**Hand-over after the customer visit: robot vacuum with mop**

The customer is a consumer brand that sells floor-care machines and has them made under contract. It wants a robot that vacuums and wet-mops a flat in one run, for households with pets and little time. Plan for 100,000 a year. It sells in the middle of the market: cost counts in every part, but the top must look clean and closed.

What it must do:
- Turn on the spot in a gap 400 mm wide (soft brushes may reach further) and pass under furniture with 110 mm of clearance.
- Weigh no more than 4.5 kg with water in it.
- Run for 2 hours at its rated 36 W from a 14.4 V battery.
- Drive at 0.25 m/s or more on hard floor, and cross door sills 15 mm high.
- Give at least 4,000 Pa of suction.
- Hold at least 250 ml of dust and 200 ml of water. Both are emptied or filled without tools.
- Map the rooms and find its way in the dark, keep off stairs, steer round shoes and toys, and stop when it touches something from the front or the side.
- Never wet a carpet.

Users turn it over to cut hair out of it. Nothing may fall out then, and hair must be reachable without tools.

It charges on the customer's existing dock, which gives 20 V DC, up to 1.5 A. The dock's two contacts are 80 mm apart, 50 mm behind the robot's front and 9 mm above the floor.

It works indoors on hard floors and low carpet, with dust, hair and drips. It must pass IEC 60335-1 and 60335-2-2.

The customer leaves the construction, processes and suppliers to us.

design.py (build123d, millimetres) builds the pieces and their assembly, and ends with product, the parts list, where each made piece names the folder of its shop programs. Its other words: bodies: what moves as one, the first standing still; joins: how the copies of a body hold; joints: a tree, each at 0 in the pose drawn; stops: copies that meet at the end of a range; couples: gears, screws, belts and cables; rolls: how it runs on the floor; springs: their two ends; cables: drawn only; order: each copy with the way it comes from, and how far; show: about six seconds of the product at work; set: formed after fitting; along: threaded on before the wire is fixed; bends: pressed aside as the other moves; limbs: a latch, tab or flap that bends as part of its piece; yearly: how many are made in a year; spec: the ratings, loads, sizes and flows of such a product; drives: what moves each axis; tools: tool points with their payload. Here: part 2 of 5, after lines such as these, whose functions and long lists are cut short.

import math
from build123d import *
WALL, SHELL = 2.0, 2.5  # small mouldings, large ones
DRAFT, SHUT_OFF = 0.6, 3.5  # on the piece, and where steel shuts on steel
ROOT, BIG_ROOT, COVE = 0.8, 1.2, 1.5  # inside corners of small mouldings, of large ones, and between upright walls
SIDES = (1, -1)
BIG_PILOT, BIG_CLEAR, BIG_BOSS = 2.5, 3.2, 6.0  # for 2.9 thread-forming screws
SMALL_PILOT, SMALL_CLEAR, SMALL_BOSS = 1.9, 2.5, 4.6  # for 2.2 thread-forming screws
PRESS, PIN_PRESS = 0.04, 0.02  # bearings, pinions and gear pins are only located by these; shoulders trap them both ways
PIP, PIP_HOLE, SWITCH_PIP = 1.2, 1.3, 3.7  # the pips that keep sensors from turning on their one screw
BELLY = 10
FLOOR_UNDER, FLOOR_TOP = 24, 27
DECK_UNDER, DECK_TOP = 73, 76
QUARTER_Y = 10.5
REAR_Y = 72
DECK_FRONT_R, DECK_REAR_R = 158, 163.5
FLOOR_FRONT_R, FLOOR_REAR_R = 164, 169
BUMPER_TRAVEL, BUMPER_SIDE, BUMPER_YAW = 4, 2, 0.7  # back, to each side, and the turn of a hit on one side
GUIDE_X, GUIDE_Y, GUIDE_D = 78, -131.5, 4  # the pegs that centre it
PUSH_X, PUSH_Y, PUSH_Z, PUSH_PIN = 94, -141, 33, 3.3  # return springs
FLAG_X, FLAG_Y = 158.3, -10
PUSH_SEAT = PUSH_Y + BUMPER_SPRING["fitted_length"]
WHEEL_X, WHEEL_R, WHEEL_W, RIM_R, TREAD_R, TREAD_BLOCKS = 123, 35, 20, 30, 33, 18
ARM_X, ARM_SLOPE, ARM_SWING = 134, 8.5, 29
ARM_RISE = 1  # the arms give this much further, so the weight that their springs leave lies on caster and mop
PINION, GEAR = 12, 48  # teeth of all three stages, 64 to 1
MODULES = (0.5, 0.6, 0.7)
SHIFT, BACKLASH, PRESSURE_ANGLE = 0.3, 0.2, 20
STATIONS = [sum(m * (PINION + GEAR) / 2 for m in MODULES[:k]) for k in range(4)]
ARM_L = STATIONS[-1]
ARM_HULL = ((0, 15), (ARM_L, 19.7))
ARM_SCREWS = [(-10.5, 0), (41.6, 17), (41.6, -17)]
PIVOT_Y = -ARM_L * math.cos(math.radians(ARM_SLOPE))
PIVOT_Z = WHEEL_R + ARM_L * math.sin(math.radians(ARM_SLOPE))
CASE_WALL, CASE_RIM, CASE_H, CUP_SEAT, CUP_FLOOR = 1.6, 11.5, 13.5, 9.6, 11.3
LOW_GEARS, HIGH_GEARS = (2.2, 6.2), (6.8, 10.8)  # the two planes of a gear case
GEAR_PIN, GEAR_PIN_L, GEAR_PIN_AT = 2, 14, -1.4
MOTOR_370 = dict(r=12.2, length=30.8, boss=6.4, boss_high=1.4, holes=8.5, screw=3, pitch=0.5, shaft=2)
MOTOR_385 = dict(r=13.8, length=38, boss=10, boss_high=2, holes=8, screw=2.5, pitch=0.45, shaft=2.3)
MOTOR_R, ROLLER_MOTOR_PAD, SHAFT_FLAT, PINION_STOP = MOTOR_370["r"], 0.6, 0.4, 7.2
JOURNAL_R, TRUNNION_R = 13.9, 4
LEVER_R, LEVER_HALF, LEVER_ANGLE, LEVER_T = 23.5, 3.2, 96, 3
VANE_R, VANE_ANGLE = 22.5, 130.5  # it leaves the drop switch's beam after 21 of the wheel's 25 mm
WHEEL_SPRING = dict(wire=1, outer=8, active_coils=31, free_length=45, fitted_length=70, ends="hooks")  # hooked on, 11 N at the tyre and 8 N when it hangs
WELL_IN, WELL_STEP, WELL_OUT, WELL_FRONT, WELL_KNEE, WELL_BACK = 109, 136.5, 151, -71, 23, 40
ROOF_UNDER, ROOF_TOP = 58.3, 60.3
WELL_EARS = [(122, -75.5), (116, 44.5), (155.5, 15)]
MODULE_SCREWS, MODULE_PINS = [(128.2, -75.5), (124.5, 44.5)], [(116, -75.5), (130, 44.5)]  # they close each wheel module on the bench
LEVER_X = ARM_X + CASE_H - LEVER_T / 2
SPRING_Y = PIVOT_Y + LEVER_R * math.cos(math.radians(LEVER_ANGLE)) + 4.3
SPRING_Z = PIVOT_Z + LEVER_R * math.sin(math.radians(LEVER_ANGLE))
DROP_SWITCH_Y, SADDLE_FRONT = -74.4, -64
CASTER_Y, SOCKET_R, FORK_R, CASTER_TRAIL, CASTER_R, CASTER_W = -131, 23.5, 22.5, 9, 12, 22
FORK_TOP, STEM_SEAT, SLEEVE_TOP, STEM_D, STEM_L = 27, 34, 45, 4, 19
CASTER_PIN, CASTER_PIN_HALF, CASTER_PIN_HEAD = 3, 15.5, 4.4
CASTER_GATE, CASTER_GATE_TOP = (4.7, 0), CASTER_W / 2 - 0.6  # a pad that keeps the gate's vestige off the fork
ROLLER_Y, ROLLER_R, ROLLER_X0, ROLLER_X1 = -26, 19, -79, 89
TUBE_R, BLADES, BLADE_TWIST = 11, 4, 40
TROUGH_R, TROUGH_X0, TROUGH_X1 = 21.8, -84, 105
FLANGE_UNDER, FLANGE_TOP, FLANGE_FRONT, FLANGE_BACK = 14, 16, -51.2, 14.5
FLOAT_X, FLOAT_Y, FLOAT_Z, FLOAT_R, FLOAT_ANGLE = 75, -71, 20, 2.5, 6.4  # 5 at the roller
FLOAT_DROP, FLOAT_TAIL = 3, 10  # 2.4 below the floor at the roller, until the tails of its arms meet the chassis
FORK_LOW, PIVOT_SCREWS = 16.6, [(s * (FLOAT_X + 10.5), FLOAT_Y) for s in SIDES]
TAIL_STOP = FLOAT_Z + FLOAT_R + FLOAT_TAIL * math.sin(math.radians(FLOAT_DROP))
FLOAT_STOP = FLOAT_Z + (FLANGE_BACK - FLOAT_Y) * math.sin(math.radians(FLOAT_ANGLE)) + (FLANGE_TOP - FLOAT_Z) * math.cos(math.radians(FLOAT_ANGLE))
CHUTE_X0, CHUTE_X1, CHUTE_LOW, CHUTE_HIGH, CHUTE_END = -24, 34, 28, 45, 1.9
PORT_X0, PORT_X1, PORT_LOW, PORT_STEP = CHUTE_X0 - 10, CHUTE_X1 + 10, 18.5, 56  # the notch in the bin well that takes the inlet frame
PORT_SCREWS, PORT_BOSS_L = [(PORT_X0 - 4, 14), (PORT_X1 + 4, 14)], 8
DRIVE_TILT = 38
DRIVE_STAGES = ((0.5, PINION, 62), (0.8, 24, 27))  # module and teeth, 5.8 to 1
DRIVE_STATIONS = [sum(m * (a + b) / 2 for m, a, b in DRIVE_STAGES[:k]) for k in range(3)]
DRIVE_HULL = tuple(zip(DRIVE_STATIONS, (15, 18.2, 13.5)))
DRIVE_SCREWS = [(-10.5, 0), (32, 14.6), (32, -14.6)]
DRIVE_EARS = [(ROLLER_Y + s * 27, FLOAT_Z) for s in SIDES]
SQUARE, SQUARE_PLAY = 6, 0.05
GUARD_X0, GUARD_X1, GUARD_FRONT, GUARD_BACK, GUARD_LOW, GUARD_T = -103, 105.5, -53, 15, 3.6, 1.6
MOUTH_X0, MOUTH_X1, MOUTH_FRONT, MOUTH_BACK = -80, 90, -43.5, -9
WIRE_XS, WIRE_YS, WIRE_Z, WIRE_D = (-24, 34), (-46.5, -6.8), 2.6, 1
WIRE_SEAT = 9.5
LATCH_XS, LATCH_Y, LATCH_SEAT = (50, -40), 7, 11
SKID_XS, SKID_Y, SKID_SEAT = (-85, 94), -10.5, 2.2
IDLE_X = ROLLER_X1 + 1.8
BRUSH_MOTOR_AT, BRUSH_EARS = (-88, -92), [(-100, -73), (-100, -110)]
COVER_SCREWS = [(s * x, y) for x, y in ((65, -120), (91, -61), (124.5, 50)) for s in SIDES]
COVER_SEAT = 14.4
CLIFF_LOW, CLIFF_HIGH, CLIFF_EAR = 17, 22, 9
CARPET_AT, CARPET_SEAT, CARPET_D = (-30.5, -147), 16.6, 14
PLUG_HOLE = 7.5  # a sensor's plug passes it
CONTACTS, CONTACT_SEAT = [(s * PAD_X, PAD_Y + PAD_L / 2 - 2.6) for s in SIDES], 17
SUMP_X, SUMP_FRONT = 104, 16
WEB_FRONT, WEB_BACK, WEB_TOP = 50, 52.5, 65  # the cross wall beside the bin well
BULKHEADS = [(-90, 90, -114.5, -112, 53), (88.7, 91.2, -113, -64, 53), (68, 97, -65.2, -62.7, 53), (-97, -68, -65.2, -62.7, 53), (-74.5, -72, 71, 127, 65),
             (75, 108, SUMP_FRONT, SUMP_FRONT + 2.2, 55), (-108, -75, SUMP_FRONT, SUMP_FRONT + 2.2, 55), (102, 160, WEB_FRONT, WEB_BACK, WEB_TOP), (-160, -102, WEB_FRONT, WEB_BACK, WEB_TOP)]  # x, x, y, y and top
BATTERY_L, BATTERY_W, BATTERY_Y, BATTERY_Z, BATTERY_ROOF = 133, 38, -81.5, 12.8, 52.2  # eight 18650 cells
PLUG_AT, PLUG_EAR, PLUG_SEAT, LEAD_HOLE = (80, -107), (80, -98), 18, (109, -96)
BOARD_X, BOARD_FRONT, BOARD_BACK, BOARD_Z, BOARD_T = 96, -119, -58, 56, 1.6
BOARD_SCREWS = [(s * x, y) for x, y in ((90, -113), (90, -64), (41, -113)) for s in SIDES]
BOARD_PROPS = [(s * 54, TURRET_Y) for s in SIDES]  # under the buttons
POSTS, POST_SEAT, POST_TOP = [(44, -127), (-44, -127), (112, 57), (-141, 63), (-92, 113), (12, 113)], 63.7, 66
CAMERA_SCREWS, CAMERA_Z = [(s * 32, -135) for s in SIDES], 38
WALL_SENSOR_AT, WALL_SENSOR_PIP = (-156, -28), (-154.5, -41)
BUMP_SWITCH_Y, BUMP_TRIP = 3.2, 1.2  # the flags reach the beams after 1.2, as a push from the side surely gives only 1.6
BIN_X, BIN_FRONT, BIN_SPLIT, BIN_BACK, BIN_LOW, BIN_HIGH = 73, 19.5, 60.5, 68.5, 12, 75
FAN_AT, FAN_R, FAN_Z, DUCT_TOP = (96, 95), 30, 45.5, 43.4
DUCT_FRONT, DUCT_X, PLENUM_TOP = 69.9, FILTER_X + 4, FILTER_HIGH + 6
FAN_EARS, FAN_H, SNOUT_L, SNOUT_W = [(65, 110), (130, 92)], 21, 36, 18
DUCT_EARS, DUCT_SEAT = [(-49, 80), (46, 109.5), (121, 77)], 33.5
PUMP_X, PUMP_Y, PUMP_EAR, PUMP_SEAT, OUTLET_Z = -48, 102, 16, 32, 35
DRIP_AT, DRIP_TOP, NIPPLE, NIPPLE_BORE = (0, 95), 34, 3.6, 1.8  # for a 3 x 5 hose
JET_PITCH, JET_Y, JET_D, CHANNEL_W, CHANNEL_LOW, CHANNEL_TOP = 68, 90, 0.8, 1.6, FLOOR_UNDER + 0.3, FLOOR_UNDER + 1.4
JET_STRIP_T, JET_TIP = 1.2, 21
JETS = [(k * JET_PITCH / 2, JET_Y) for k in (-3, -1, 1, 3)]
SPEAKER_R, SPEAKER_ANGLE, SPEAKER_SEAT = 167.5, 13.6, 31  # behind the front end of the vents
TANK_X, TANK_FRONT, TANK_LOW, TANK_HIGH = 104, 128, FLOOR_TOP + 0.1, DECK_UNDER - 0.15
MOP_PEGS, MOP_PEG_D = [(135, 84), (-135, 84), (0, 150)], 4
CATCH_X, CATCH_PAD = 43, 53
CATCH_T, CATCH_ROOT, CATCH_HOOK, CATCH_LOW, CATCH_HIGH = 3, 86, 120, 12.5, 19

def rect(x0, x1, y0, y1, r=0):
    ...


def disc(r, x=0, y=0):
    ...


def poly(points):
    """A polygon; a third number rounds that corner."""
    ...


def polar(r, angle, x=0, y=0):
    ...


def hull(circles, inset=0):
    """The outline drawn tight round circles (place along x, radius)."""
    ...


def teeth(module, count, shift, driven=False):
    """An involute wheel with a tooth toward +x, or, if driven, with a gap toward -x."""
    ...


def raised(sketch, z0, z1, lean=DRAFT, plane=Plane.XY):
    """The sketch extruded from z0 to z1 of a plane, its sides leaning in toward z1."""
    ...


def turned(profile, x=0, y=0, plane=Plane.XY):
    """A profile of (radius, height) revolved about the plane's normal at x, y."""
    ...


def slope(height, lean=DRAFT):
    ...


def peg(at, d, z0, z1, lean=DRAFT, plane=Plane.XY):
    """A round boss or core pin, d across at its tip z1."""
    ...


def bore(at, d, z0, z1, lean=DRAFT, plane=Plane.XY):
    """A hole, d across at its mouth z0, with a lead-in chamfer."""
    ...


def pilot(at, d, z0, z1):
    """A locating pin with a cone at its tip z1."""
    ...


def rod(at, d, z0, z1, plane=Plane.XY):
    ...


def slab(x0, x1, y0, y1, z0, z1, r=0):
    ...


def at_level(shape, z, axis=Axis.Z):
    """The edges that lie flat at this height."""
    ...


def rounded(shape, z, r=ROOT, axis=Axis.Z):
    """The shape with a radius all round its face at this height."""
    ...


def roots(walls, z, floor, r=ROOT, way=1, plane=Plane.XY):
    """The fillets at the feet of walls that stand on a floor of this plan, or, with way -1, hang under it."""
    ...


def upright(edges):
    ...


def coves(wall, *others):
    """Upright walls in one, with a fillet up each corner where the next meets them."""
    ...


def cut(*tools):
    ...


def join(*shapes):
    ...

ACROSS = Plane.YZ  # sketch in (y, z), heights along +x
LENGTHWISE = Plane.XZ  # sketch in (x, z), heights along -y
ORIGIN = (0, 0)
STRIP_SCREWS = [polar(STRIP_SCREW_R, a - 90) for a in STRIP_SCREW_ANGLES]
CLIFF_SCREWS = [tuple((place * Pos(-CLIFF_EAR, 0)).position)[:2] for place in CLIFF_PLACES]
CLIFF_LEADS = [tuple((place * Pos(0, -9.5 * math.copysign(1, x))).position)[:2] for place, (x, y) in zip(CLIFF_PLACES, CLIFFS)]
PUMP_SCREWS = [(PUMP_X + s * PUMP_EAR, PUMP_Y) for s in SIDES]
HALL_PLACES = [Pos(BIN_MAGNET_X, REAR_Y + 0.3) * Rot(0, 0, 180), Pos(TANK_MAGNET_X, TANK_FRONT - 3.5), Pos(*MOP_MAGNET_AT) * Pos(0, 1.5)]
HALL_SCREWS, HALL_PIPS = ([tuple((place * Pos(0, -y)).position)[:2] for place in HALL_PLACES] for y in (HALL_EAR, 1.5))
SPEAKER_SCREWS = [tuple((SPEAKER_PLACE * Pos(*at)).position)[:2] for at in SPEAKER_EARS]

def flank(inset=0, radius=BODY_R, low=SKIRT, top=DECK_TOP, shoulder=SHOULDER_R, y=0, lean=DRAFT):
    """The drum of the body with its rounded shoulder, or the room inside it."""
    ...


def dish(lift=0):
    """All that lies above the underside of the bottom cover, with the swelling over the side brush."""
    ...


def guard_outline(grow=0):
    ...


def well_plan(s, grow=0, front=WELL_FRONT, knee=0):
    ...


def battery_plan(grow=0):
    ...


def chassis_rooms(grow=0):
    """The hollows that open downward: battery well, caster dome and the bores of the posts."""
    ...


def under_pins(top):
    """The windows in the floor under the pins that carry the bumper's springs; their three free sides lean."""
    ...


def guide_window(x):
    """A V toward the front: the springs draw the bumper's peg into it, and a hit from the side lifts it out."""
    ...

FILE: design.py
def mop_slots():
    """The outer two place the mop fore and aft, the middle one sideways."""
    r = MOP_PEG_D / 2 + 0.15
    return [Pos(x, y) * Rot(0, 0, 0 if x else 90) * rect(-r - 1, r + 1, -r, r, r - 0.05) for x, y in MOP_PEGS]


def channels():
    """Four equally long ways from the pump's nipple to the jets."""
    half, y = CHANNEL_W / 2, DRIP_AT[1]
    runs = [rect(-JET_PITCH - half, JET_PITCH + half, y - half, y + half)]
    for x in (-JET_PITCH, JET_PITCH):
        runs += [rect(x - half, x + half, JET_Y, y), rect(x - JET_PITCH / 2 - half, x + JET_PITCH / 2 + half, JET_Y - half, JET_Y + half, 0.7)]
    return Sketch() + runs


def jet_plan(grow=0):
    x = JETS[-1][0] + 4 + grow
    return rect(-x, x, JET_Y - 4 - grow, DRIP_AT[1] + 4 + grow, 2 + grow)


def port_notch():
    """With a recess below it for the inlet frame's lip, and a step above for its ears."""
    wide = PORT_X0 - PORT_SCREWS[0][0] + 3.2
    steps = ((0, 10, PORT_LOW), (wide, 10, PORT_STEP), (-0.5, SUMP_FRONT + WALL - 0.1, PORT_LOW - 3))
    return [raised(rect(PORT_X0 - more, PORT_X1 + more, front, 25), low, DECK_UNDER, -DRAFT) for more, front, low in steps]


def port_bosses():
    return [peg(at, SMALL_BOSS, PORT_STEP - PORT_BOSS_L, PORT_STEP) for at in PORT_SCREWS]


def sump(inset=0):
    side = 1.1 * inset
    return raised(rect(-SUMP_X + side, SUMP_X - side, SUMP_FRONT + side, REAR_Y - side), FLOOR_TOP, BELLY + inset)


def float_stops(drop=0):
    """Two tabs that end the lift of the roller housing."""
    return [slab(s * 58, s * 74, 12.2, SUMP_FRONT + 1, FLOAT_STOP - drop, FLOAT_STOP + 3) for s in SIDES]


def bay_plan(inset, ahead):
    """The floor ahead of the tank."""
    with BuildSketch() as s:
        add(disc(FLOOR_REAR_R - inset) & rect(-200, 200, -200, TANK_FRONT - ahead))
        fillet(s.vertices().group_by(Axis.Y)[-1], 6 - inset)
    return s.sketch


def make_chassis():
    plan = disc(FLOOR_FRONT_R) + (disc(FLOOR_REAR_R) & rect(-200, 200, QUARTER_Y + 3, 200))
    plan -= [rect(x - 3.2 - BUMPER_SIDE, x + 3.2 + BUMPER_SIDE, y - 12, y + BUMPER_TRAVEL + 3.2, 3) for x, y in STRIP_SCREWS]
    plan -= [well_plan(s, 0.3, -58.7) for s in SIDES]
    plan -= rect(-106.6, 106.6, -57.4, SUMP_FRONT + 0.5) + [rect(s * (FLOAT_X - 2.3), s * (FLOAT_X + 2.1), -61, -50) for s in SIDES]
    plan -= [rect(s * (WELL_IN - 0.3), s * (WELL_IN + 2.4), SADDLE_FRONT - 0.4, -50) for s in SIDES]
    with BuildPart() as p:
        extrude(Plane.XY.offset(FLOOR_UNDER) * plan, amount=FLOOR_TOP - FLOOR_UNDER)
        # Sump and bin well
        join(sump())
        cut(*[slab(x0, x1, 22, 61, 0, BELLY + 0.3, 2) for x0, x1 in ((-95.5, -57), (70.5, 95.5))], slab(57, 95.5, 22, 61, 0, BELLY + 0.1, 2))
        well = raised(rect(-BIN_X - 3.2, BIN_X + 3.2, SUMP_FRONT, REAR_Y) - rect(-BIN_X - 0.3, BIN_X + 0.3, SUMP_FRONT + WALL + 0.2, REAR_Y - WALL - 0.2, 1.5), FLOOR_TOP, DECK_UNDER)
        spread = slope(FLOOR_TOP - BELLY - 1)
        in_sump = [*[raised(rect(s * (BIN_X + 0.12), s * (BIN_X + 3.38), SUMP_FRONT + 1, REAR_Y - 1), BELLY + 1, FLOOR_TOP) for s in SIDES],
                   *[raised(rect(s * (BIN_X + 1), s * (SUMP_X - 1), WEB_FRONT - spread, WEB_BACK + spread), BELLY + 1, WEB_TOP) for s in SIDES]]
        cut(*[rounded(room.fillet(COVE + 1, upright(room.edges())), BELLY + WALL, BIG_ROOT) for room in (sump(WALL) - in_sump).solids()])
        # Beams beside the roller, the wall behind the bumper and the wall of the tank bay
        front_wall = (disc(DECK_FRONT_R + 0.4) - disc(DECK_FRONT_R - 2.6)) & (rect(PUSH_X + 8, 200, -200, -86) + rect(-200, -PUSH_X - 8, -200, -86))
        bay, behind = bay_plan(0.2, 0.4) - bay_plan(3.2, 2.6), rect(-200, 200, 104, 200) + rect(-200, 0, 20, 200) + rect(-112, 112, -50, 110)
        front, side, left_stay, right_stay, spine, *knees, left_web, right_web = [raised(rect(*wall[:4]), FLOOR_TOP, wall[4]) for wall in BULKHEADS]
        beams = [coves(raised(rect(s * 106.6, s * 108.7, -37, 38), FLOOR_TOP, 56), knee) for s, knee in zip(SIDES, knees)]
        rear_frame = coves(raised(bay, FLOOR_TOP, DECK_UNDER), spine, right_web, well, *in_sump[2:], *beams)
        keels = [raised(rect(s * 106.6, s * 108.7, -66, 38), FLOOR_UNDER, 13) for s in SIDES]
        # Battery well, caster dome and posts
        battery_well, *domes = [room & slab(-200, 200, -200, 200, FLOOR_TOP - 1, 100) for room in chassis_rooms(2.3)]
        skirt = raised(battery_plan(2.3) - battery_plan() - rect(40, 62, -120, BATTERY_Y), FLOOR_UNDER, 13)
        walls = [raised(front_wall, FLOOR_TOP, DECK_UNDER), front, side, left_web, coves(battery_well, left_stay, right_stay), *domes]
        join(rear_frame & flank(SHELL + 0.4, low=BELLY) & raised(behind, BELLY, DECK_UNDER), *walls, *keels, skirt)
        # Fillets at the feet of all these, above and below the floor; the Hall sensors keep a flat seat
        lands = (plan & disc(FLOOR_REAR_R - 1)) - rect(-107.5, 107.5, -57.4, SUMP_FRONT + 1) - rect(1.5 - SUMP_X, SUMP_X - 1.5, 0, REAR_Y - 1)
        lands -= [place * rect(-4.5, 4.5, -3, 1) for place in HALL_PLACES]
        join(*roots([rear_frame], FLOOR_TOP, lands & Pos(0, 0.3) * behind, BIG_ROOT))
        join(*roots(walls, FLOOR_TOP, lands, BIG_ROOT))
        join(*roots([sump(), *keels, skirt], FLOOR_UNDER, lands - battery_plan(1), BIG_ROOT, -1))
        # The hollows from below, the two air ports, and the notch for the pump's nozzle
        cut(*chassis_rooms(), *port_notch(), raised(rect(-DUCT_X - 0.3, DUCT_X + 0.3, 60, 80), FLOOR_TOP, DECK_UNDER, -DRAFT),
            raised(rect(PUMP_X - 7, PUMP_X + 7, 120, 135), FLOOR_TOP + 2, DECK_UNDER, -DRAFT))
        join(*float_stops(), *port_bosses())
        # Seats for the bumper's springs, each with a pin that grips its spring
        for x in (PUSH_X, -PUSH_X):
            join(raised(rect(x - 4.5, x + 4.5, PUSH_SEAT - 0.05, PUSH_SEAT + 2.5) + rect(x - 1, x + 1, PUSH_SEAT, PUSH_SEAT + 8), FLOOR_TOP, PUSH_Z + 4),
                 raised(poly([(x + s * w, PUSH_SEAT + y) for s in SIDES for w, y in ((PUSH_PIN / 2, 1), (PUSH_PIN / 2, -4), (0.8, -6))[::s]]), PUSH_Z - PUSH_PIN / 2, PUSH_Z + PUSH_PIN / 2, 0))
        # Bosses above the floor
        tall = [(at, BIG_BOSS, PIVOT_Z - WALL) for at in [(s * x, y) for x, y in WELL_EARS for s in SIDES]]
        tall += [(at, BIG_BOSS, FAN_Z + 2) for at in FAN_EARS] + [(at, BIG_BOSS, CAMERA_Z) for at in CAMERA_SCREWS] + [(at, BIG_BOSS, DUCT_SEAT) for at in DUCT_EARS]
        tall += [(at, SMALL_BOSS, PUMP_SEAT) for at in PUMP_SCREWS + HALL_SCREWS + [WALL_SENSOR_AT]] + [(at, SMALL_BOSS, SPEAKER_SEAT) for at in SPEAKER_SCREWS]
        tall += [(at, SMALL_BOSS, BOARD_Z) for at in BOARD_SCREWS]
        join(*[peg(at, d, FLOOR_TOP, top) for at, d, top in tall], *[peg(at, 3, BATTERY_ROOF + 1, BOARD_Z) for at in BOARD_PROPS],
             *[peg(at, BIG_BOSS, FLOOR_TOP, 32) for at in BRUSH_EARS],
             peg((0, CASTER_Y), 8, STEM_SEAT + 2, SLEEVE_TOP), peg(DRIP_AT, NIPPLE, FLOOR_TOP, DRIP_TOP))
        # Those that carry wheels, blower, camera, carpet sensor and bottom cover have a fillet too
        carpet_collar = peg(CARPET_AT, CARPET_D + 3.2, FLOOR_UNDER, 18)
        join(*roots([peg(at, d, FLOOR_TOP, top) for at, d, top in tall if d == BIG_BOSS and at not in DUCT_EARS], FLOOR_TOP, lands),
             *roots([carpet_collar, *[peg(at, BIG_BOSS, FLOOR_UNDER, COVER_SEAT) for at in COVER_SCREWS]], FLOOR_UNDER, lands, way=-1))
        # Bosses and forks below the floor, and the face that the caster bears on
        join(*[peg(at, BIG_BOSS, FLOOR_UNDER, COVER_SEAT) for at in COVER_SCREWS], *[peg(at, SMALL_BOSS, FLOOR_UNDER, CLIFF_HIGH) for at in CLIFF_SCREWS],
             *[peg((s * FLAG_X, BUMP_SWITCH_Y), SMALL_BOSS, FLOOR_UNDER, 20.5) for s in SIDES], *[peg(at, SMALL_BOSS, FLOOR_UNDER, FORK_LOW) for at in PIVOT_SCREWS],
             peg((0, CASTER_Y), 8, STEM_SEAT + 2, STEM_SEAT + 0.05), peg(PLUG_EAR, SMALL_BOSS, FLOOR_UNDER, PLUG_SEAT), *[peg(at, BIG_BOSS, FLOOR_UNDER, CONTACT_SEAT) for at in CONTACTS],
             carpet_collar,
             *[raised(rect(s * (FLOAT_X + 2.1), s * (FLOAT_X + 5.5), FLOAT_Y - 5, FLOAT_Y + 5), FLOOR_UNDER, FORK_LOW) for s in SIDES],
             *[slab(s * (FLOAT_X - 2), s * (FLOAT_X + 2), FLOAT_Y - FLOAT_TAIL - 0.6, FLOAT_Y - FLOAT_TAIL + 1.4, TAIL_STOP, FLOOR_UNDER) for s in SIDES])
        cut(*[raised(rect(s * FLOAT_X, s * (FLOAT_X + 8), FLOAT_Y - FLOAT_R - 0.1, FLOAT_Y + FLOAT_R + 0.1), FLOAT_Z + FLOAT_R + 0.1, 14, -DRAFT) for s in SIDES])
        # Pilot holes
        cut(*[bore(at, BIG_PILOT if d == BIG_BOSS else SMALL_PILOT, top, max(top - (10.5 if d == BIG_BOSS else 7), FLOOR_UNDER + 1)) for at, d, top in tall],
            *[bore(at, BIG_PILOT, COVER_SEAT, FLOOR_UNDER) for at in COVER_SCREWS], *[bore(at, BIG_PILOT, FLOOR_UNDER, 32) for at in BRUSH_EARS],
            *[bore(at, SMALL_PILOT, CLIFF_HIGH, FLOOR_TOP) for at in CLIFF_SCREWS], *[bore((s * FLAG_X, BUMP_SWITCH_Y), SMALL_PILOT, FLOOR_TOP, 20.5) for s in SIDES],
            *[rod(at, BIG_CLEAR, POST_SEAT, POST_TOP) for at in POSTS], bore((0, CASTER_Y), STEM_D + 0.35, SLEEVE_TOP, STEM_SEAT),
            bore(PLUG_EAR, SMALL_PILOT, PLUG_SEAT, FLOOR_UNDER), *[bore(at, 3 - 2 * PRESS, CONTACT_SEAT, FLOOR_TOP, 0) for at in CONTACTS],
            *[bore(at, SMALL_PILOT, FORK_LOW, FLOOR_UNDER) for at in PIVOT_SCREWS], *[bore(at, SMALL_PILOT, PORT_STEP, PORT_STEP - 6) for at in PORT_SCREWS],
            bore(CARPET_AT, CARPET_D - 2 * PRESS, 18, FLOOR_UNDER, 0))
        # The water's way: nipple, channels, and the seat of the strip that closes them
        cut(peg(DRIP_AT, NIPPLE_BORE, DRIP_TOP, CHANNEL_TOP), raised(channels(), FLOOR_UNDER, CHANNEL_TOP, 0), raised(jet_plan(0.3), FLOOR_UNDER, CHANNEL_LOW, 0))
        # Ways through the floor for motor, leads, pegs and hooks
        ways = [disc(MOTOR_R + 0.5, *BRUSH_MOTOR_AT), *[disc(PLUG_HOLE / 2, *at) for at in (CARPET_AT, *CLIFF_LEADS)], Pos(*LEAD_HOLE) * rect(-6, 6, -7, 7, 2), *mop_slots(),
                *[disc(PIP_HOLE / 2, *at) for at in (WALL_SENSOR_PIP, *HALL_PIPS, *[(s * FLAG_X, BUMP_SWITCH_Y - SWITCH_PIP) for s in SIDES])], *[guide_window(s * GUIDE_X) for s in SIDES],
                *[rect(s * FLAG_X - 1.5 - BUMPER_SIDE, s * FLAG_X + 1.5 + BUMPER_SIDE, FLAG_Y - 2.05, FLAG_Y + 2.05 + BUMPER_TRAVEL) for s in SIDES],
                *[rect(s * (CATCH_X - CATCH_T / 2 - 2), s * (CATCH_X + CATCH_T / 2 + 0.15), CATCH_HOOK - 3.6, CATCH_HOOK + 3.6) for s in SIDES]]
        cut(*[raised(way, FLOOR_UNDER, FLOOR_TOP, 0) for way in ways], *under_pins(PUSH_Z - PUSH_PIN / 2), *[raised(slot, FLOOR_UNDER + 0.5, FLOOR_UNDER, -30) for slot in mop_slots()])
    return p.part


def make_jet_strip():
    """Welded under the chassis, it closes the water channels; its four jets meter the water, and drip from noses into the mop's tubes."""
    with BuildPart() as p:
        extrude(Plane.XY.offset(CHANNEL_LOW) * jet_plan(), amount=-JET_STRIP_T)
        join(*[peg(at, 3.2, CHANNEL_LOW, JET_TIP, 3) for at in JETS])
        cut(*[peg(at, JET_D, CHANNEL_LOW, JET_TIP, 4) for at in JETS])
    return p.part


def make_pivot_cap():
    """It closes a fork of the chassis under the roller housing's pivot; drawn about its screw."""
    x0, x1 = FLOAT_X + 2.2 - PIVOT_SCREWS[0][0], FLOAT_X + 5.4 - PIVOT_SCREWS[0][0]
    with BuildPart() as p:
        extrude(rect(x0, 3, -4, 4, 1.5), amount=-WALL)
        extrude(rect(x0 + 0.2, x1, -FLOAT_R, FLOAT_R), amount=FLOAT_Z - FLOAT_R - 0.05 - FORK_LOW)
        cut(rod(ORIGIN, SMALL_CLEAR, -WALL, 0))
    return p.part


# ======== Gear cases: x runs from the motor to the output, z outward from the motor's face


def case_plan(circles, screws, inset=0):
    return hull(circles, inset) + [disc(3.7 - inset, *at) for at in screws if at[1]]


def motor_holes(motor):
    return [rod(ORIGIN, motor["boss"] + 0.2, -1, CASE_WALL), *[rod((0, s * motor["holes"]), motor["screw"] + 0.2, -1, CASE_WALL) for s in SIDES]]


def gear_case(circles, screws, stations, bearing):
    """The tub of a gear case, with pin bosses and the seat of the output bearing."""
    output, seat = (stations[-1], 0), CASE_WALL - bearing[2]
    pins = [(s, 0) for s in stations[1:-1]]
    with BuildPart() as p:
        add(raised(case_plan(circles, screws), 0, CASE_RIM))
        cut(rounded(raised(hull(circles, CASE_WALL + 0.1), CASE_WALL, CASE_RIM, -DRAFT), CASE_WALL))
        collar = peg(output, bearing[1] + 3.4, 0, seat - 1.1)
        join(*[peg(at, SMALL_BOSS, 1, CUP_SEAT) for at in screws], *[peg(at, 4.6, 0, GEAR_PIN_AT - 1.2) for at in pins],
             raised(rect(0.8 - circles[0][1], screws[0][0], -2.2, 2.2), 1, CUP_SEAT), *roots([collar], 0, hull(circles), way=-1), collar)
        cut(*[bore(at, 7.6, CASE_RIM, CUP_SEAT) for at in screws], bore(output, bearing[1] - PRESS, CASE_WALL, seat, 0))
        cut(*[bore(at, SMALL_PILOT, CUP_SEAT, 3) for at in screws], *[bore(at, GEAR_PIN - PIN_PRESS, CASE_WALL, GEAR_PIN_AT, 0) for at in pins],
            rod(output, bearing[1] - 2.4, seat - 2, seat))
    return p.part


def cover_recesses(screws, grow=0):
    return [peg(at, 4.6 + 2 * grow, 20, CUP_FLOOR - grow) for at in screws]


def gear_cover(circles, screws, stations, seat):
    """The lid of a gear case; its screw cups locate it, a collar keeps the pinion on, and it holds the outer bearing, which ends at seat."""
    output, mouth = (stations[-1], 0), seat - SMALL_BEARING[2]
    with BuildPart() as p:
        add(raised(case_plan(circles, screws, 0.1), CASE_RIM, CASE_H, 30))
        join(*[peg(at, 7.2, CASE_RIM, CUP_SEAT) for at in screws], peg(output, 11.6, CASE_RIM + 1, min(mouth, CASE_RIM - 0.2)), peg(output, 12, CASE_RIM + 1, max(seat + 1.5, CASE_H)),
             peg(ORIGIN, 7.2, CASE_RIM, PINION_STOP))
        cut(*cover_recesses(screws), bore(ORIGIN, 4.4, PINION_STOP, CASE_RIM), bore(output, SMALL_BEARING[1] - PRESS, min(mouth, CASE_RIM - 0.2), seat, 0),
            *[bore((s, 0), GEAR_PIN + 0.1, CASE_RIM, GEAR_PIN_AT + GEAR_PIN_L) for s in stations[1:-1]])
        cut(*[rod(at, SMALL_CLEAR, CUP_SEAT, CUP_FLOOR) for at in screws], rod(output, 7, seat, seat + 0.4))
    return p.part


SMALL_BEARING, WHEEL_BEARING = (4, 9, 4), (8, 16, 5)  # 684 and 688: bore, outside, width
ROLLER_BEARING = WHEEL_BEARING
ARM_SEAT, DRIVE_SEAT = 11.6, 15.4
SLEEVE_L = ARM_X - WELL_IN + 1


def make_arm_case():
    with BuildPart() as p:
        add(gear_case(ARM_HULL, ARM_SCREWS, STATIONS, WHEEL_BEARING))
        sleeve = peg(ORIGIN, 29.3, 0, 3.2 - SLEEVE_L)
        join(sleeve, *roots([sleeve], 0, hull(ARM_HULL) & rect(2, ARM_L, -20, 20), way=-1), peg(ORIGIN, 2 * JOURNAL_R, 0, -SLEEVE_L))
        cut(rounded(bore(ORIGIN, 2 * MOTOR_R + 0.8, -SLEEVE_L, 0), 0), rod((STATIONS[1], 0), GEAR_PIN - PIN_PRESS, GEAR_PIN_AT, 0), *motor_holes(MOTOR_370))
    return p.part


def arm_cover(side):
    lever = Rot(0, 0, LEVER_ANGLE + ARM_SLOPE)
    with BuildPart() as p:
        add(gear_cover(ARM_HULL, ARM_SCREWS, STATIONS, ARM_SEAT))
        join(lever * raised(poly([(12, -LEVER_HALF), (LEVER_R + 3, -LEVER_HALF, 3), (LEVER_R + 3, LEVER_HALF, 3), (12, LEVER_HALF)]), CASE_RIM, CASE_H, 0),
             raised((disc(VANE_R) - disc(12)) & poly([ORIGIN, *[polar(40, a + ARM_SLOPE) for a in (LEVER_ANGLE, VANE_ANGLE)]]), CASE_RIM, CASE_H, 0),
             lever * slab(15.3, LEVER_R - 3, -LEVER_HALF, LEVER_HALF, CASE_H - LEVER_T, CASE_RIM),
             peg(ORIGIN, 2 * TRUNNION_R, CASE_H, WELL_OUT - ARM_X + 0.5), peg(ORIGIN, 12, CASE_H, WELL_OUT - ARM_X - 2.1))
        cut(lever * rod((LEVER_R, -0.6), 2, CASE_RIM, CASE_H), peg(ORIGIN, 4.2, CASE_RIM, WELL_OUT - ARM_X - 1.2))
        if side < 0:
            mirror(about=Plane.XZ, mode=Mode.REPLACE)
    return p.part


def make_left_arm_cover():
    return arm_cover(1)


def make_right_arm_cover():
    return arm_cover(-1)

def spur_wheel(module, count, shift, plane, hub):
    """A toothed rim on a thin web."""
    rim = module * (count / 2 - 1.25 + shift) - 1.4
    with BuildPart() as p:
        extrude(Plane.XY.offset(plane[0]) * teeth(module, count, shift, True), amount=plane[1] - plane[0])
        cut(*[raised(disc(rim) - disc(hub), z, z + way * 1.1, 5) for z, way in zip(plane, SIDES)])
    return p.part


def cluster(wheel, pinion, wheel_low):
    """A wheel with the next stage's pinion, running on a steel pin; each is (module, teeth, shift)."""
    low, high = CASE_WALL + 0.15, CASE_RIM - 0.15
    with BuildPart() as p:
        add(spur_wheel(*wheel, LOW_GEARS if wheel_low else HIGH_GEARS, pinion[0] * (pinion[1] / 2 + 1.5)))
        span = (LOW_GEARS[1], high - 0.3) if wheel_low else (low + 0.3, HIGH_GEARS[0])
        extrude(Plane.XY.offset(span[0]) * teeth(*pinion), amount=span[1] - span[0])
        rim = pinion[0] * (pinion[1] / 2 - 1.25) - 1.4
        if rim > 5:
            cut(raised(disc(rim) - disc(2.2), span[1], LOW_GEARS[0] + 1.8, 1))
        join(rod(ORIGIN, 4.4, low, high))
        cut(bore(ORIGIN, GEAR_PIN + 0.3, high, low, 0.5))
    return p.part


def pinion_for(motor):
    """A flat in its bore takes the torque."""
    with BuildPart() as p:
        extrude(Plane.XY.offset(1.9) * teeth(MODULES[0], PINION, SHIFT), amount=4.6)
        cut(bore(ORIGIN, motor["shaft"] - PRESS, 1.9, 6.5, 0) - slab(motor["shaft"] / 2 - SHAFT_FLAT, 2, -2, 2, 2.6, 7))
    return p.part


def make_motor_pinion():
    return pinion_for(MOTOR_370)


def make_roller_pinion():
    return pinion_for(MOTOR_385)


def make_first_gear():
    return cluster((MODULES[0], GEAR, -SHIFT), (MODULES[1], PINION, SHIFT), True)


def make_second_gear():
    return cluster((MODULES[1], GEAR, -SHIFT), (MODULES[2], PINION, SHIFT), False)


def double_d(grow=0):
    return disc(3.8 + grow) & rect(-3 - grow, 3 + grow, -5, 5)


AXLE_END = -13


def make_output_gear():
    """The last wheel with the axle: two journals, and two flats for the hub."""
    inner = CASE_WALL - WHEEL_BEARING[2]
    with BuildPart() as p:
        add(spur_wheel(MODULES[2], GEAR, -SHIFT, LOW_GEARS, 5))
        join(turned([(0, inner), (3.7, inner), (4 + PRESS / 2, inner + 0.3), (4 + PRESS / 2, CASE_WALL), (4.9, CASE_WALL), (4.9, 4), (2.7, 4), (2.7, ARM_SEAT - 4),
                     (2 + PRESS / 2, ARM_SEAT - 4), (2 + PRESS / 2, ARM_SEAT - 0.3), (1.7, ARM_SEAT), (0, ARM_SEAT)]), raised(double_d(), inner + 0.3, AXLE_END))
        cut(bore(ORIGIN, BIG_PILOT, AXLE_END, 4))
    return p.part


HUB_IN, HUB_OUT = WHEEL_X - WHEEL_W / 2 - ARM_X, WHEEL_X + WHEEL_W / 2 - ARM_X
HUB_RIBS, RIB_T, RIB_TOP = 12, 1.3, -6


def hub_drum():
    return peg(ORIGIN, 2 * RIM_R, HUB_OUT, HUB_IN)


def hub_pocket(r0, r1):
    step, floor = 360 / HUB_RIBS, HUB_IN + WALL
    with BuildSketch() as s:
        add((disc(r1) - disc(r0)) & rect(0, 40, RIB_T / 2, 40) & Rot(0, 0, step) * rect(0, 40, -40, -RIB_T / 2))
        fillet(s.vertices(), ROOT)
    return rounded(raised(s.sketch, floor, RIB_TOP, -DRAFT), floor, RIB_T / 2)


def make_wheel_hub():
    inner = CASE_WALL - WHEEL_BEARING[2]
    with BuildPart() as p:
        add(hub_drum())
        cut(peg(ORIGIN, 2 * (RIM_R - WALL), HUB_OUT, RIB_TOP))
        # Two rings of pockets leave twelve ribs and a hoop
        pockets = [hub_pocket(*radii) for radii in ((5.4, 17.35), (18.65, RIM_R - WALL - 0.5))]
        cut(*[Rot(0, 0, k * 360 / HUB_RIBS) * pocket for k in range(HUB_RIBS) for pocket in pockets])
        join(peg(ORIGIN, 10.4, RIB_TOP, inner))
        cut(raised(double_d(0.1), inner, AXLE_END), peg(ORIGIN, 6.2, HUB_IN, AXLE_END - WALL))
        cut(rod(ORIGIN, BIG_CLEAR, HUB_IN, inner))
    return p.part


def make_tyre():
    """Two staggered rows of blocks."""
    middle, step = (HUB_IN + HUB_OUT) / 2, 360 / TREAD_BLOCKS
    block = poly([(TREAD_R - 1, -3.7), (WHEEL_R + 1, -3), (WHEEL_R + 1, 3), (TREAD_R - 1, 3.7)])
    row = (disc(TREAD_R) + [Rot(0, 0, k * step) * block for k in range(TREAD_BLOCKS)]) & disc(WHEEL_R)
    with BuildPart() as p:
        join(raised(row, middle, HUB_OUT), Rot(0, 0, step / 2) * raised(row, middle, HUB_IN))
        cut(hub_drum())
    return p.part


def well_ears(s):
    """Three ears, each reaching the wall of the wheel well."""
    (ax, ay), (bx, by), (cx, cy) = WELL_EARS
    return [rect(s * (ax - 9), s * (ax + 9.5), ay - 3.8, WELL_FRONT + 3, 3), rect(s * (bx - 3.8), s * (bx + 17), WELL_BACK - 3, by + 3.8, 3),
            rect(s * (WELL_OUT - 3), s * (cx + 3.8), cy - 3.8, cy + 3.8, 3)]


def saddles(s):
    return [rod((PIVOT_Y, PIVOT_Z), 2 * r + 0.35, s * x0, s * x1, ACROSS) for r, x0, x1 in ((JOURNAL_R, WELL_IN - 2, WELL_IN + 4), (TRUNNION_R, WELL_OUT - 4, WELL_OUT + 2))]


def cradle_room(s):
    return raised(well_plan(s, -1.8), PIVOT_Z, BELLY - 1)


def under_cradle(s):
    """The room of the chassis floor ahead, and that of the bottom cover."""
    return [raised(rect(-200, 200, -100, -50) - rect(s * 100, s * (WELL_IN + 4), SADDLE_FRONT, 0), FLOOR_TOP, 0, -SHUT_OFF), slab(-200, 200, -100, 100, 0, 28) - dish(SHELL + 0.3)]


def wheel_cradle(s):
    """The lower half of the wheel well; the arm's pivot lies between it and the wheel housing."""
    with BuildPart() as p:
        extrude(Plane.XY.offset(PIVOT_Z - WALL) * (Sketch() + well_ears(s)), amount=WALL)
        join(raised(well_plan(s), PIVOT_Z, BELLY), *[peg((s * x, y), SMALL_BOSS, PIVOT_Z - WALL, PIVOT_Z - 6) for x, y in MODULE_SCREWS],
             *[pilot((s * x, y), 2, PIVOT_Z, PIVOT_Z + 2.4) for x, y in MODULE_PINS])
        cut(cradle_room(s), *saddles(s), *[rod((s * x, y), BIG_CLEAR, 30, 50) for x, y in WELL_EARS], *[bore((s * x, y), SMALL_PILOT, PIVOT_Z, PIVOT_Z - 6) for x, y in MODULE_SCREWS])
        cut(*under_cradle(s))
    return p.part


def make_left_cradle():
    return wheel_cradle(1)


def make_right_cradle():
    return wheel_cradle(-1)


def housing_body(s, inset=0):
    """The box over the arm with the arch over the tyre, or the room in them with its round corners."""
    low, roof = PIVOT_Z - bool(inset), ROOF_TOP - inset
    box = raised(well_plan(s, -inset, knee=ROOT + inset), low, roof)
    arch = raised(rect(s * (WELL_IN + 0.1 + inset), s * (WELL_STEP - 0.1 - inset), -45, 45), low, DECK_UNDER - 0.2)
    arch = (arch & rod((0, WHEEL_R + 0.3), 2 * (WHEEL_R + 3.3 - inset), -200, 200, ACROSS)).solid()
    if inset:
        box, arch = rounded(box, roof), arch.fillet(ROOT, arch.edges().filter_by(GeomType.ELLIPSE))
    with BuildPart() as p:
        join(box, arch)
    return p.part


def wheel_housing(s):
    angle = math.radians(LEVER_ANGLE - ARM_SWING)
    slot_end = PIVOT_Y + (ROOF_TOP - PIVOT_Z) / math.tan(angle) + LEVER_HALF / math.sin(angle) + 0.03
    hook = SPRING_Y + WHEEL_SPRING["fitted_length"]
    stop = PIVOT_Z - ARM_L * math.sin(math.radians(ARM_SLOPE - ARM_RISE)) + ARM_HULL[1][1]
    switch = (s * LEVER_X, DROP_SWITCH_Y)
    with BuildPart() as p:
        extrude(Plane.XY.offset(PIVOT_Z) * (Sketch() + well_ears(s)), amount=WALL)
        join(housing_body(s))
        join(raised(rect(s * LEVER_X - 2.3, s * LEVER_X + 2.3, DROP_SWITCH_Y - 2.3, WELL_FRONT + 1.5, 1.5), PIVOT_Z, ROOF_TOP))
        cut(housing_body(s, ROOF_TOP - ROOF_UNDER), *saddles(s),
            *[rod((s * x, y), d, 30, PIVOT_Z + WALL) for holes, d in ((WELL_EARS, BIG_CLEAR), (MODULE_SCREWS, SMALL_CLEAR), (MODULE_PINS, 2.2)) for x, y in holes])
        # Post for the spring's hook on a wall across the corner, and the arm's upper stop
        join(peg((s * LEVER_X, hook + 1.7), 3.4, ROOF_TOP, SPRING_Z + 4), raised(rect(s * (WELL_STEP - 1), s * (LEVER_X + 3.5), hook + 0.6, WELL_KNEE - 0.3, 1), ROOF_TOP, SPRING_Z - 0.6),
             raised(rect(s * (ARM_X + 4), s * (ARM_X + 5.6), -2, 4), ROOF_UNDER + 1, stop))
        cut(slab(s * (LEVER_X - 1.9), s * (LEVER_X + 1.9), WELL_FRONT + 2.2, slot_end, ROOF_UNDER - 1, ROOF_TOP), bore(switch, SMALL_PILOT, ROOF_TOP, PIVOT_Z + 6),
            rod((s * LEVER_X, DROP_SWITCH_Y + SWITCH_PIP), PIP_HOLE, ROOF_UNDER, ROOF_TOP))
    return p.part


def make_left_housing():
    return wheel_housing(1)


def make_right_housing():
    return wheel_housing(-1)


# ======== Caster, about its own swivel axis


def fork_hood(grow=0):
    return raised(rect(-CASTER_W / 2 - 0.4 - grow, CASTER_W / 2 + 0.4 + grow, CASTER_TRAIL - CASTER_R - 1 - grow, 30), 5, FORK_TOP - WALL + grow)


def fork_bowl(inset=0):
    return turned([(0, 6.5 + inset), (13, 6.5 + inset, 14), (FORK_R - 0.2 - inset, 11.5 + inset / 2, 3), (FORK_R - inset, FORK_TOP + bool(inset)), (0, FORK_TOP + bool(inset))])


def axle_hole(s):
    axle = (CASTER_TRAIL, CASTER_R)
    return rod(axle, CASTER_PIN - 2 * PRESS, s * 10, s * CASTER_PIN_HALF, ACROSS) + peg(axle, CASTER_PIN_HEAD + 0.3, s * 50, s * CASTER_PIN_HALF, DRAFT, ACROSS)


def make_caster_fork():
    with BuildPart() as p:
        add(fork_bowl())
        cut(fork_bowl(1.8))
        join(fork_hood(WALL) & fork_bowl(), peg(ORIGIN, 8, FORK_TOP - 1, STEM_SEAT),
             *[raised(rect(s * 12, s * (CASTER_PIN_HALF + 0.3), CASTER_TRAIL - 3.5, CASTER_TRAIL + 3.5), 5, CASTER_R + 3.5) & fork_bowl(0.9) for s in SIDES])
        cut(fork_hood(), bore(ORIGIN, STEM_D - 2 * PRESS, STEM_SEAT, SLEEVE_TOP + 0.2 - STEM_L, 0))
        cut(*[axle_hole(s) for s in SIDES])
    return p.part


def make_caster_roller():
    """A barrel, cored from both ends."""
    half = CASTER_W / 2
    with BuildPart() as p:
        with BuildSketch(Plane.XZ):
            with BuildLine():
                ThreePointArc((CASTER_R - 2, -half), (CASTER_R, 0), (CASTER_R - 2, half))
                Polyline((CASTER_R - 2, half), (1.7, half), (1.6, 0), (1.7, -half), (CASTER_R - 2, -half))
            make_face()
        revolve(axis=Axis.Z)
        cut(*[raised(disc(8.4) - disc(3.6), s * half, s * 1.2, 1) for s in SIDES])
        join(peg(CASTER_GATE, 3, 0, CASTER_GATE_TOP, 1))
    return p.part


STEM_PROFILE = [(0, -STEM_L), (STEM_D / 2 - 0.3, -STEM_L), (STEM_D / 2, 0.5 - STEM_L), (STEM_D / 2, 0), (3.5, 0), (3.5, 1.2), (3.2, 1.5), (0, 1.5)]
PIN_PROFILE = [(0, -2 * CASTER_PIN_HALF), (CASTER_PIN / 2 - 0.3, -2 * CASTER_PIN_HALF), (CASTER_PIN / 2, 0.5 - 2 * CASTER_PIN_HALF), (CASTER_PIN / 2, 0),
               (CASTER_PIN_HEAD / 2, 0), (CASTER_PIN_HEAD / 2, 0.7), (CASTER_PIN_HEAD / 2 - 0.3, 1), (0, 1)]


def make_caster_stem():
    with BuildPart() as p:
        add(turned(STEM_PROFILE))
    return p.part


def make_caster_pin():
    with BuildPart() as p:
        add(turned(PIN_PROFILE))
    return p.part


# ======== Roller module

DRIVE = Plane((TROUGH_X0, ROLLER_Y + DRIVE_STATIONS[-1] * math.sin(math.radians(DRIVE_TILT)), ROLLER_R + DRIVE_STATIONS[-1] * math.cos(math.radians(DRIVE_TILT))),
              x_dir=(0, -math.sin(math.radians(DRIVE_TILT)), -math.cos(math.radians(DRIVE_TILT))), z_dir=(-1, 0, 0))
DRIVE_EAR_HOLES = [tuple(DRIVE.to_local_coords(Vector(TROUGH_X0, y, z)))[:2] for y, z in DRIVE_EARS]


def arch(r, low=FLANGE_UNDER, y=ROLLER_Y, z=ROLLER_R):
    """A round top on legs that spread a little, in (y, z)."""
    lean = 1.0
    (a, b), spread = polar(r, lean), slope(z - low + r * math.sin(math.radians(lean)), lean)
    with BuildSketch() as s:
        with BuildLine():
            ThreePointArc((y + a, z + b), (y, z + r), (y - a, z + b))
            Polyline((y - a, z + b), (y - a - spread, low), (y + a + spread, low), (y + a, z + b))
        make_face()
    return s.sketch


def trough(grow=0):
    """Its closed end leans in, clear of the left wheel's motor."""
    low, end = FLANGE_UNDER - 1, TROUGH_X1 - WALL + grow
    side = poly([(TROUGH_X0 - 1, low), (end, low), (end - slope(60 - low, 10), 60), (TROUGH_X0 - 1, 60)])
    return raised(arch(TROUGH_R + grow, low), -200, 200, 0, ACROSS) & raised(side, -100, 100, 0, LENGTHWISE)


def chute(grow=0):
    body = raised(rect(CHUTE_X0 - grow, CHUTE_X1 + grow, ROLLER_Y - 6 - grow, CHUTE_END), CHUTE_LOW - grow - 0.4, CHUTE_HIGH + grow)
    return body - raised(poly([(-40, 0), (-40, CHUTE_LOW - grow - 0.4), (CHUTE_END + 1, CHUTE_LOW - grow + 0.1), (CHUTE_END + 1, 0)]), -100, 100, 0, ACROSS)


def chute_end():
    return raised(rect(-100, 100, -60, CHUTE_END), CHUTE_LOW - WALL - 0.4, 60)


def chute_passage():
    return raised(rect(CHUTE_X0 + 0.1, CHUTE_X1 - 0.1, CHUTE_LOW, CHUTE_HIGH - 0.1), -CHUTE_END, -ROLLER_Y - 16, DRAFT, LENGTHWISE)


def chute_room(grow=0):
    return raised(rect(CHUTE_X0 + 0.2 - grow, CHUTE_X1 - 0.2 + grow, ROLLER_Y - 6 - grow, ROLLER_Y + 16.5), CHUTE_LOW, CHUTE_HIGH - 0.2 + grow)


def drive_holes():
    """Two pilot holes, and the notch that takes the pin boss of the gear case."""
    return [*[bore(at, BIG_PILOT, TROUGH_X0, TROUGH_X0 + 8.6, DRAFT, ACROSS) for at in DRIVE_EARS], peg((DRIVE_STATIONS[1], 0), 4.9, 0, -2.9, DRAFT, DRIVE)]


def make_roller_housing():
    flange = rect(TROUGH_X0, TROUGH_X1, FLANGE_FRONT, FLANGE_BACK) - rect(CHUTE_X0 - WALL - 0.3, CHUTE_X1 + WALL + 0.3, ROLLER_Y, 20)
    flange -= [rect(x - s * 10, x + s * 1.5, LATCH_Y - 3.4, LATCH_Y + 4.9) for x, s in zip(LATCH_XS, SIDES)]
    flange -= [rect(LATCH_XS[1], LATCH_XS[0], -1, 20), rect(SUMP_X - 0.3, TROUGH_X1, GUARD_BACK - 4, 20)]
    with BuildPart() as p:
        extrude(Plane.XY.offset(FLANGE_UNDER) * flange, amount=FLANGE_TOP - FLANGE_UNDER)
        hood = trough(WALL) & slab(-200, 200, -200, 200, FLANGE_UNDER, 60)
        lands = flange - [rect(x - 5.5, x + 5.5, -60, ROLLER_Y) for x in WIRE_XS]  # the guard's hooks keep a flat seat
        join(hood, *roots([hood], FLANGE_TOP, lands))
        join(chute(WALL))
        fillet(p.edges(Select.NEW), ROOT)
        # The bead that keeps the bellows' cuff on, bosses for the gear case, and the two arms that it floats on
        join(raised(rect(CHUTE_X0 - WALL - 0.5, CHUTE_X1 + WALL + 0.5, CHUTE_END - 1, CHUTE_END + 1), CHUTE_LOW - WALL + 0.1, CHUTE_HIGH + WALL + 0.6) & chute_end())
        join(*[raised(arch(3.3, FLANGE_UNDER, y, z), -200, 200, 0, ACROSS) & raised(rect(TROUGH_X0 - 1, TROUGH_X0 + 10, -70, 20), FLANGE_UNDER, 30) for y, z in DRIVE_EARS],
             *[raised(rect(s * (FLOAT_X - 1.8), s * (FLOAT_X + 1.8), FLOAT_Y - FLOAT_TAIL, ROLLER_Y - TROUGH_R - 1), FLOAT_Z - FLOAT_R, FLOAT_Z + FLOAT_R) for s in SIDES],
             *[raised(rect(s * (FLOAT_X - 1.8), s * (FLOAT_X + 1.8), FLANGE_FRONT + 0.1, ROLLER_Y - TROUGH_R - 1), FLANGE_TOP, FLOAT_Z - FLOAT_R, 0) for s in SIDES],
             *[rod((FLOAT_Y, FLOAT_Z), 2 * FLOAT_R - 0.1, s * FLOAT_X, s * (FLOAT_X + 7), ACROSS) for s in SIDES])
        room, throat = trough().solid(), chute_room().solid()
        cut(room.fillet(ROOT, [e for e in room.edges() if e.center().X > IDLE_X and e.center().Z > FLANGE_UNDER]),
            throat.fillet(ROOT, at_level(throat, CHUTE_HIGH - 0.2)), chute_passage(), slab(TROUGH_X0 - 5, TROUGH_X0, -100, 100, 0, 60))
        cut(*drive_holes())
    return p.part


def make_drive_case():
    """The roller's gear case; its floor also closes the end of the housing."""
    plate = arch(TROUGH_R + WALL) + [disc(3.6, *at) for at in DRIVE_EARS]
    with BuildPart() as p:
        add(DRIVE.location.inverse() * raised(plate, TROUGH_X0, TROUGH_X0 - CASE_WALL, 0, ACROSS))
        cut(raised(hull(DRIVE_HULL, 1), 0, CASE_WALL, 0), *[rod(at, BIG_CLEAR, 0, CASE_WALL) for at in DRIVE_EAR_HOLES])
        join(gear_case(DRIVE_HULL, DRIVE_SCREWS, DRIVE_STATIONS, ROLLER_BEARING), rod(ORIGIN, 25, -ROLLER_MOTOR_PAD, 0))
        cut(*motor_holes(MOTOR_385))
    return p.part


def make_drive_cover():
    return gear_cover(DRIVE_HULL, DRIVE_SCREWS, DRIVE_STATIONS, DRIVE_SEAT)


def make_drive_gear():
    (m1, _, wheel), (m2, pinion, _) = DRIVE_STAGES
    return cluster((m1, wheel, -SHIFT), (m2, pinion, 0), True)


def make_drive_shaft():
    """The roller's gear with its shaft, which ends in a square."""
    module, _, count = DRIVE_STAGES[1]
    inner, shoulder, r = CASE_WALL - ROLLER_BEARING[2], DRIVE_SEAT - 4, ROLLER_BEARING[0] / 2
    with BuildPart() as p:
        add(spur_wheel(module, count, 0, HIGH_GEARS, r + 0.4))
        join(turned([(0, inner - 1.4), (r - 0.05, inner - 1.4), (r + PRESS / 2, inner), (r + PRESS / 2, CASE_WALL), (r + 0.3, CASE_WALL), (r + 0.38, 8.5), (2.7, 8.5), (2.7, shoulder),
                     (2 + PRESS / 2, shoulder), (2 + PRESS / 2, DRIVE_SEAT - 0.3), (1.7, DRIVE_SEAT), (0, DRIVE_SEAT)]),
             raised(rect(-SQUARE / 2, SQUARE / 2, -SQUARE / 2, SQUARE / 2, 0.8), inner - 1.4, inner - 5.6, 1))
        cut(peg(ORIGIN, 2.6, inner - 5.6, 6), peg(ORIGIN, 1.6, DRIVE_SEAT, 7.6))
    return p.part


ROLLER_L = ROLLER_X1 - ROLLER_X0


def make_roller_tube():
    with BuildPart() as p:
        extrude(disc(TUBE_R) - disc(TUBE_R - WALL), amount=ROLLER_L - 2.4)
    return p.part


def make_roller_blades():
    """Rubber blades in a shallow V, moulded on the tube and notched for the guard's wires."""
    half = ROLLER_L / 2 - 1.2
    blade = poly([(TUBE_R + 0.5, -1.3), (ROLLER_R - 0.02, -0.6), (ROLLER_R - 0.02, 0.6), (TUBE_R + 0.5, 1.3)])
    section = disc(TUBE_R + 1.5) + [Rot(0, 0, k * 360 / BLADES - BLADE_TWIST) * blade for k in range(BLADES)]
    with BuildPart() as p:
        limb = Solid.extrude_linear_with_rotation(section.face(), (0, 0, 0), (0, 0, half), BLADE_TWIST)
        join(Pos(0, 0, half) * limb, Pos(0, 0, half) * limb.mirror(Plane.XY))
        cut(rod(ORIGIN, 2 * TUBE_R, -1, ROLLER_L), *[raised(disc(25) - disc(15), x - ROLLER_X0 - 3, x - ROLLER_X0 + 0.6, 0) for x in WIRE_XS])
    return p.part


def roller_plug():
    r = TUBE_R - WALL
    return turned([(0, 0), (TUBE_R + 2, 0), (TUBE_R + 2, 1.2), (r - 0.05, 1.2), (r - 0.15, 8), (r - 0.5, 8.5), (r - 1.7, 8.5), (r - 1.8, 1.8), (0, 1.8)])


def make_drive_plug():
    with BuildPart() as p:
        add(roller_plug())
        join(peg(ORIGIN, SQUARE + 5.4, 1, 6.5))
        half = SQUARE / 2 + SQUARE_PLAY
        cut(raised(rect(-half, half, -half, half, 0.6), 0, 5, 1), raised(rect(-half, half, -half, half, 0.6), 0.3, 0, -45))
    return p.part


def make_idle_plug():
    end = ROLLER_X1 - IDLE_X
    with BuildPart() as p:
        add(roller_plug())
        join(turned([(0, 0), (2.7, 0), (2.7, end), (2 + PRESS / 2, end), (2 + PRESS / 2, end - 3.7), (1.7, end - 4), (0, end - 4)]))
    return p.part


def make_idle_cap():
    """It holds the roller's free bearing and closes that end of the trough; drawn in (y, z)."""
    outline = arch(TROUGH_R - 0.2, GUARD_LOW + GUARD_T + 0.1, 0, ROLLER_R) - rect(-30, -17, 0, FLANGE_UNDER + 0.2) - rect(17, 30, 0, FLANGE_UNDER + 0.2)
    outline -= poly([(-17.5, 0), (-14, 0), (-14, 5), (-17.5, 7.5)])
    axis = (0, ROLLER_R)
    with BuildPart() as p:
        add(raised(outline, 0, 2))
        join(peg(axis, 12.4, 1, 5.8))
        cut(bore(axis, SMALL_BEARING[1] - PRESS, 0, SMALL_BEARING[2], 0))
        cut(rod(axis, 7, 4, 4.4))
    return p.part


def guard_tray(inset=0):
    side = poly([(GUARD_FRONT - 1, 25), (GUARD_FRONT - 1, 9.6 + 1.15 * inset), (MOUTH_FRONT + 0.5 + inset / 3, GUARD_LOW + inset, 3), (GUARD_BACK - 5 - inset / 2, GUARD_LOW + inset, 3),
                 (GUARD_BACK + 1, 8 + 1.25 * inset), (GUARD_BACK + 1, 25)])
    return raised(guard_outline(-inset), FLANGE_UNDER - 0.2 + bool(inset), 0) & raised(side, -200, 200, 0, ACROSS)


def latch_pockets(grow=0):
    return [raised(rect(x - s * (10.5 + grow), x + s * (15 + grow), LATCH_Y - 6.5 - grow, LATCH_Y + 5.8 + grow), GUARD_LOW - 1, LATCH_SEAT - GUARD_T + grow, 12) for x, s in zip(LATCH_XS, SIDES)]


def hook_windows():
    """Their three free sides lean."""
    behind_posts = raised(rect(-100, 100, FLANGE_FRONT - 0.15, 0), FLANGE_TOP + 0.1, 0, -DRAFT)
    return [raised(rect(x - 4.85, x + 4.85, FLANGE_FRONT - 1, FLANGE_FRONT + 1.05), FLANGE_TOP + 0.1, 0, -SHUT_OFF) & behind_posts for x in WIRE_XS]


def boot_notch():
    """It lets the guard rise under the boot."""
    return raised(rect(CHUTE_X0 - 9, CHUTE_X1 + 9, GUARD_BACK - 2.4, GUARD_BACK + 2), FLANGE_UNDER - 2, FLANGE_UNDER, -DRAFT)


def runner(x0, x1, y0, y1, low):
    """A raised strip under the guard, ramped at both ends."""
    top = GUARD_LOW + 0.5
    return raised(poly([(y0 - 2.5 * (top - low), top), (y0, low), (y1, low), (y1 + top - low, top)]), x0, x1, 0, ACROSS)


def mouth():
    """Two lugs in its front edge back the wires."""
    lugs = [poly([(x + dx, MOUTH_FRONT + dy) for dx, dy in ((-8, -1), (8, -1), (5.5, 1.5), (-5.5, 1.5))]) for x in WIRE_XS]
    return raised(rect(MOUTH_X0, MOUTH_X1, MOUTH_FRONT, MOUTH_BACK, 2) - lugs, 0, 8, 0)


def chevrons():
    """They point the way that each latch is pressed."""
    return [poly([(x - s * dx, LATCH_Y - 3.5 + dy) for dx, dy in ((14, 2.8), (17, 0), (14, -2.8), (15.2, -2.8), (18.2, 0), (15.2, 2.8))]) for x, s in zip(LATCH_XS, SIDES)]


def make_guard():
    floor = GUARD_LOW + GUARD_T
    with BuildPart() as p:
        add(guard_tray())
        room = guard_tray(GUARD_T).solid()
        cut(room.fillet(ROOT, [e for e in room.edges() if e.bounding_box().max.Z < FLANGE_UNDER - 1]))
        domes = [pocket & guard_tray(GUARD_T / 2) for pocket in latch_pockets(GUARD_T)]
        # Rear wall of the mouth, the rib behind the idle cap, the wires' bosses and two hooks at the front
        walls = [raised(rect(TROUGH_X0 + 0.3, IDLE_X - 0.3, ROLLER_Y + TROUGH_R, ROLLER_Y + TROUGH_R + 1.6), floor - 1, FLANGE_UNDER - 0.2),
                 raised(rect(IDLE_X + 6, IDLE_X + 7.8, ROLLER_Y - 5, ROLLER_Y + 5), floor - 1, ROLLER_R + 2)]
        join(*roots(walls + latch_pockets(GUARD_T), floor, rect(GUARD_X0, GUARD_X1, MOUTH_FRONT, LATCH_Y)))
        join(*domes, *walls,
             *[peg((x, y), 3.2, 0, WIRE_SEAT) & guard_tray(GUARD_T / 2) for x in WIRE_XS for y in WIRE_YS],
             *[raised(rect(x - 5, x + 5, GUARD_FRONT + 0.1, FLANGE_FRONT - 0.1), 12, FLANGE_TOP + 1.7) for x in WIRE_XS],
             *[slab(x - 4.8, x + 4.8, GUARD_FRONT + 1, FLANGE_FRONT + 1, FLANGE_TOP + 0.1, FLANGE_TOP + 1.7) for x in WIRE_XS])
        # Underneath: a ramped plinth for each skid on a low step, and two runners at the driven end
        join(*[runner(x - 3, x + 3, SKID_Y - 13, SKID_Y + 13, SKID_SEAT) for x in SKID_XS], runner(SKID_XS[0] - 10, MOUTH_X0 - 1, SKID_Y - 9, GUARD_BACK - 8, GUARD_LOW - 0.6),
             runner(MOUTH_X1 + 0.5, GUARD_X1 - 1, SKID_Y - 6, GUARD_BACK - 8, GUARD_LOW - 0.6), *[runner(x - 0.8, x + 0.8, MOUTH_FRONT + 4, SKID_Y - 14, GUARD_LOW - 0.8) for x in (-95, -82)])
        cut(mouth(), *[raised(chevron, GUARD_LOW - 1, GUARD_LOW + 0.2, 0) for chevron in chevrons()], *[rounded(pocket, LATCH_SEAT - GUARD_T) for pocket in latch_pockets()], *hook_windows(), boot_notch(),
            *[slab(x - s * 3.2, x + s * 4.2, LATCH_Y - 3.3, LATCH_Y + 3.3, 5, LATCH_SEAT + 1) for x, s in zip(LATCH_XS, SIDES)],
            *[rod((x, y), WIRE_D + 0.1, 0, 10) for x in WIRE_XS for y in WIRE_YS])
    return p.part
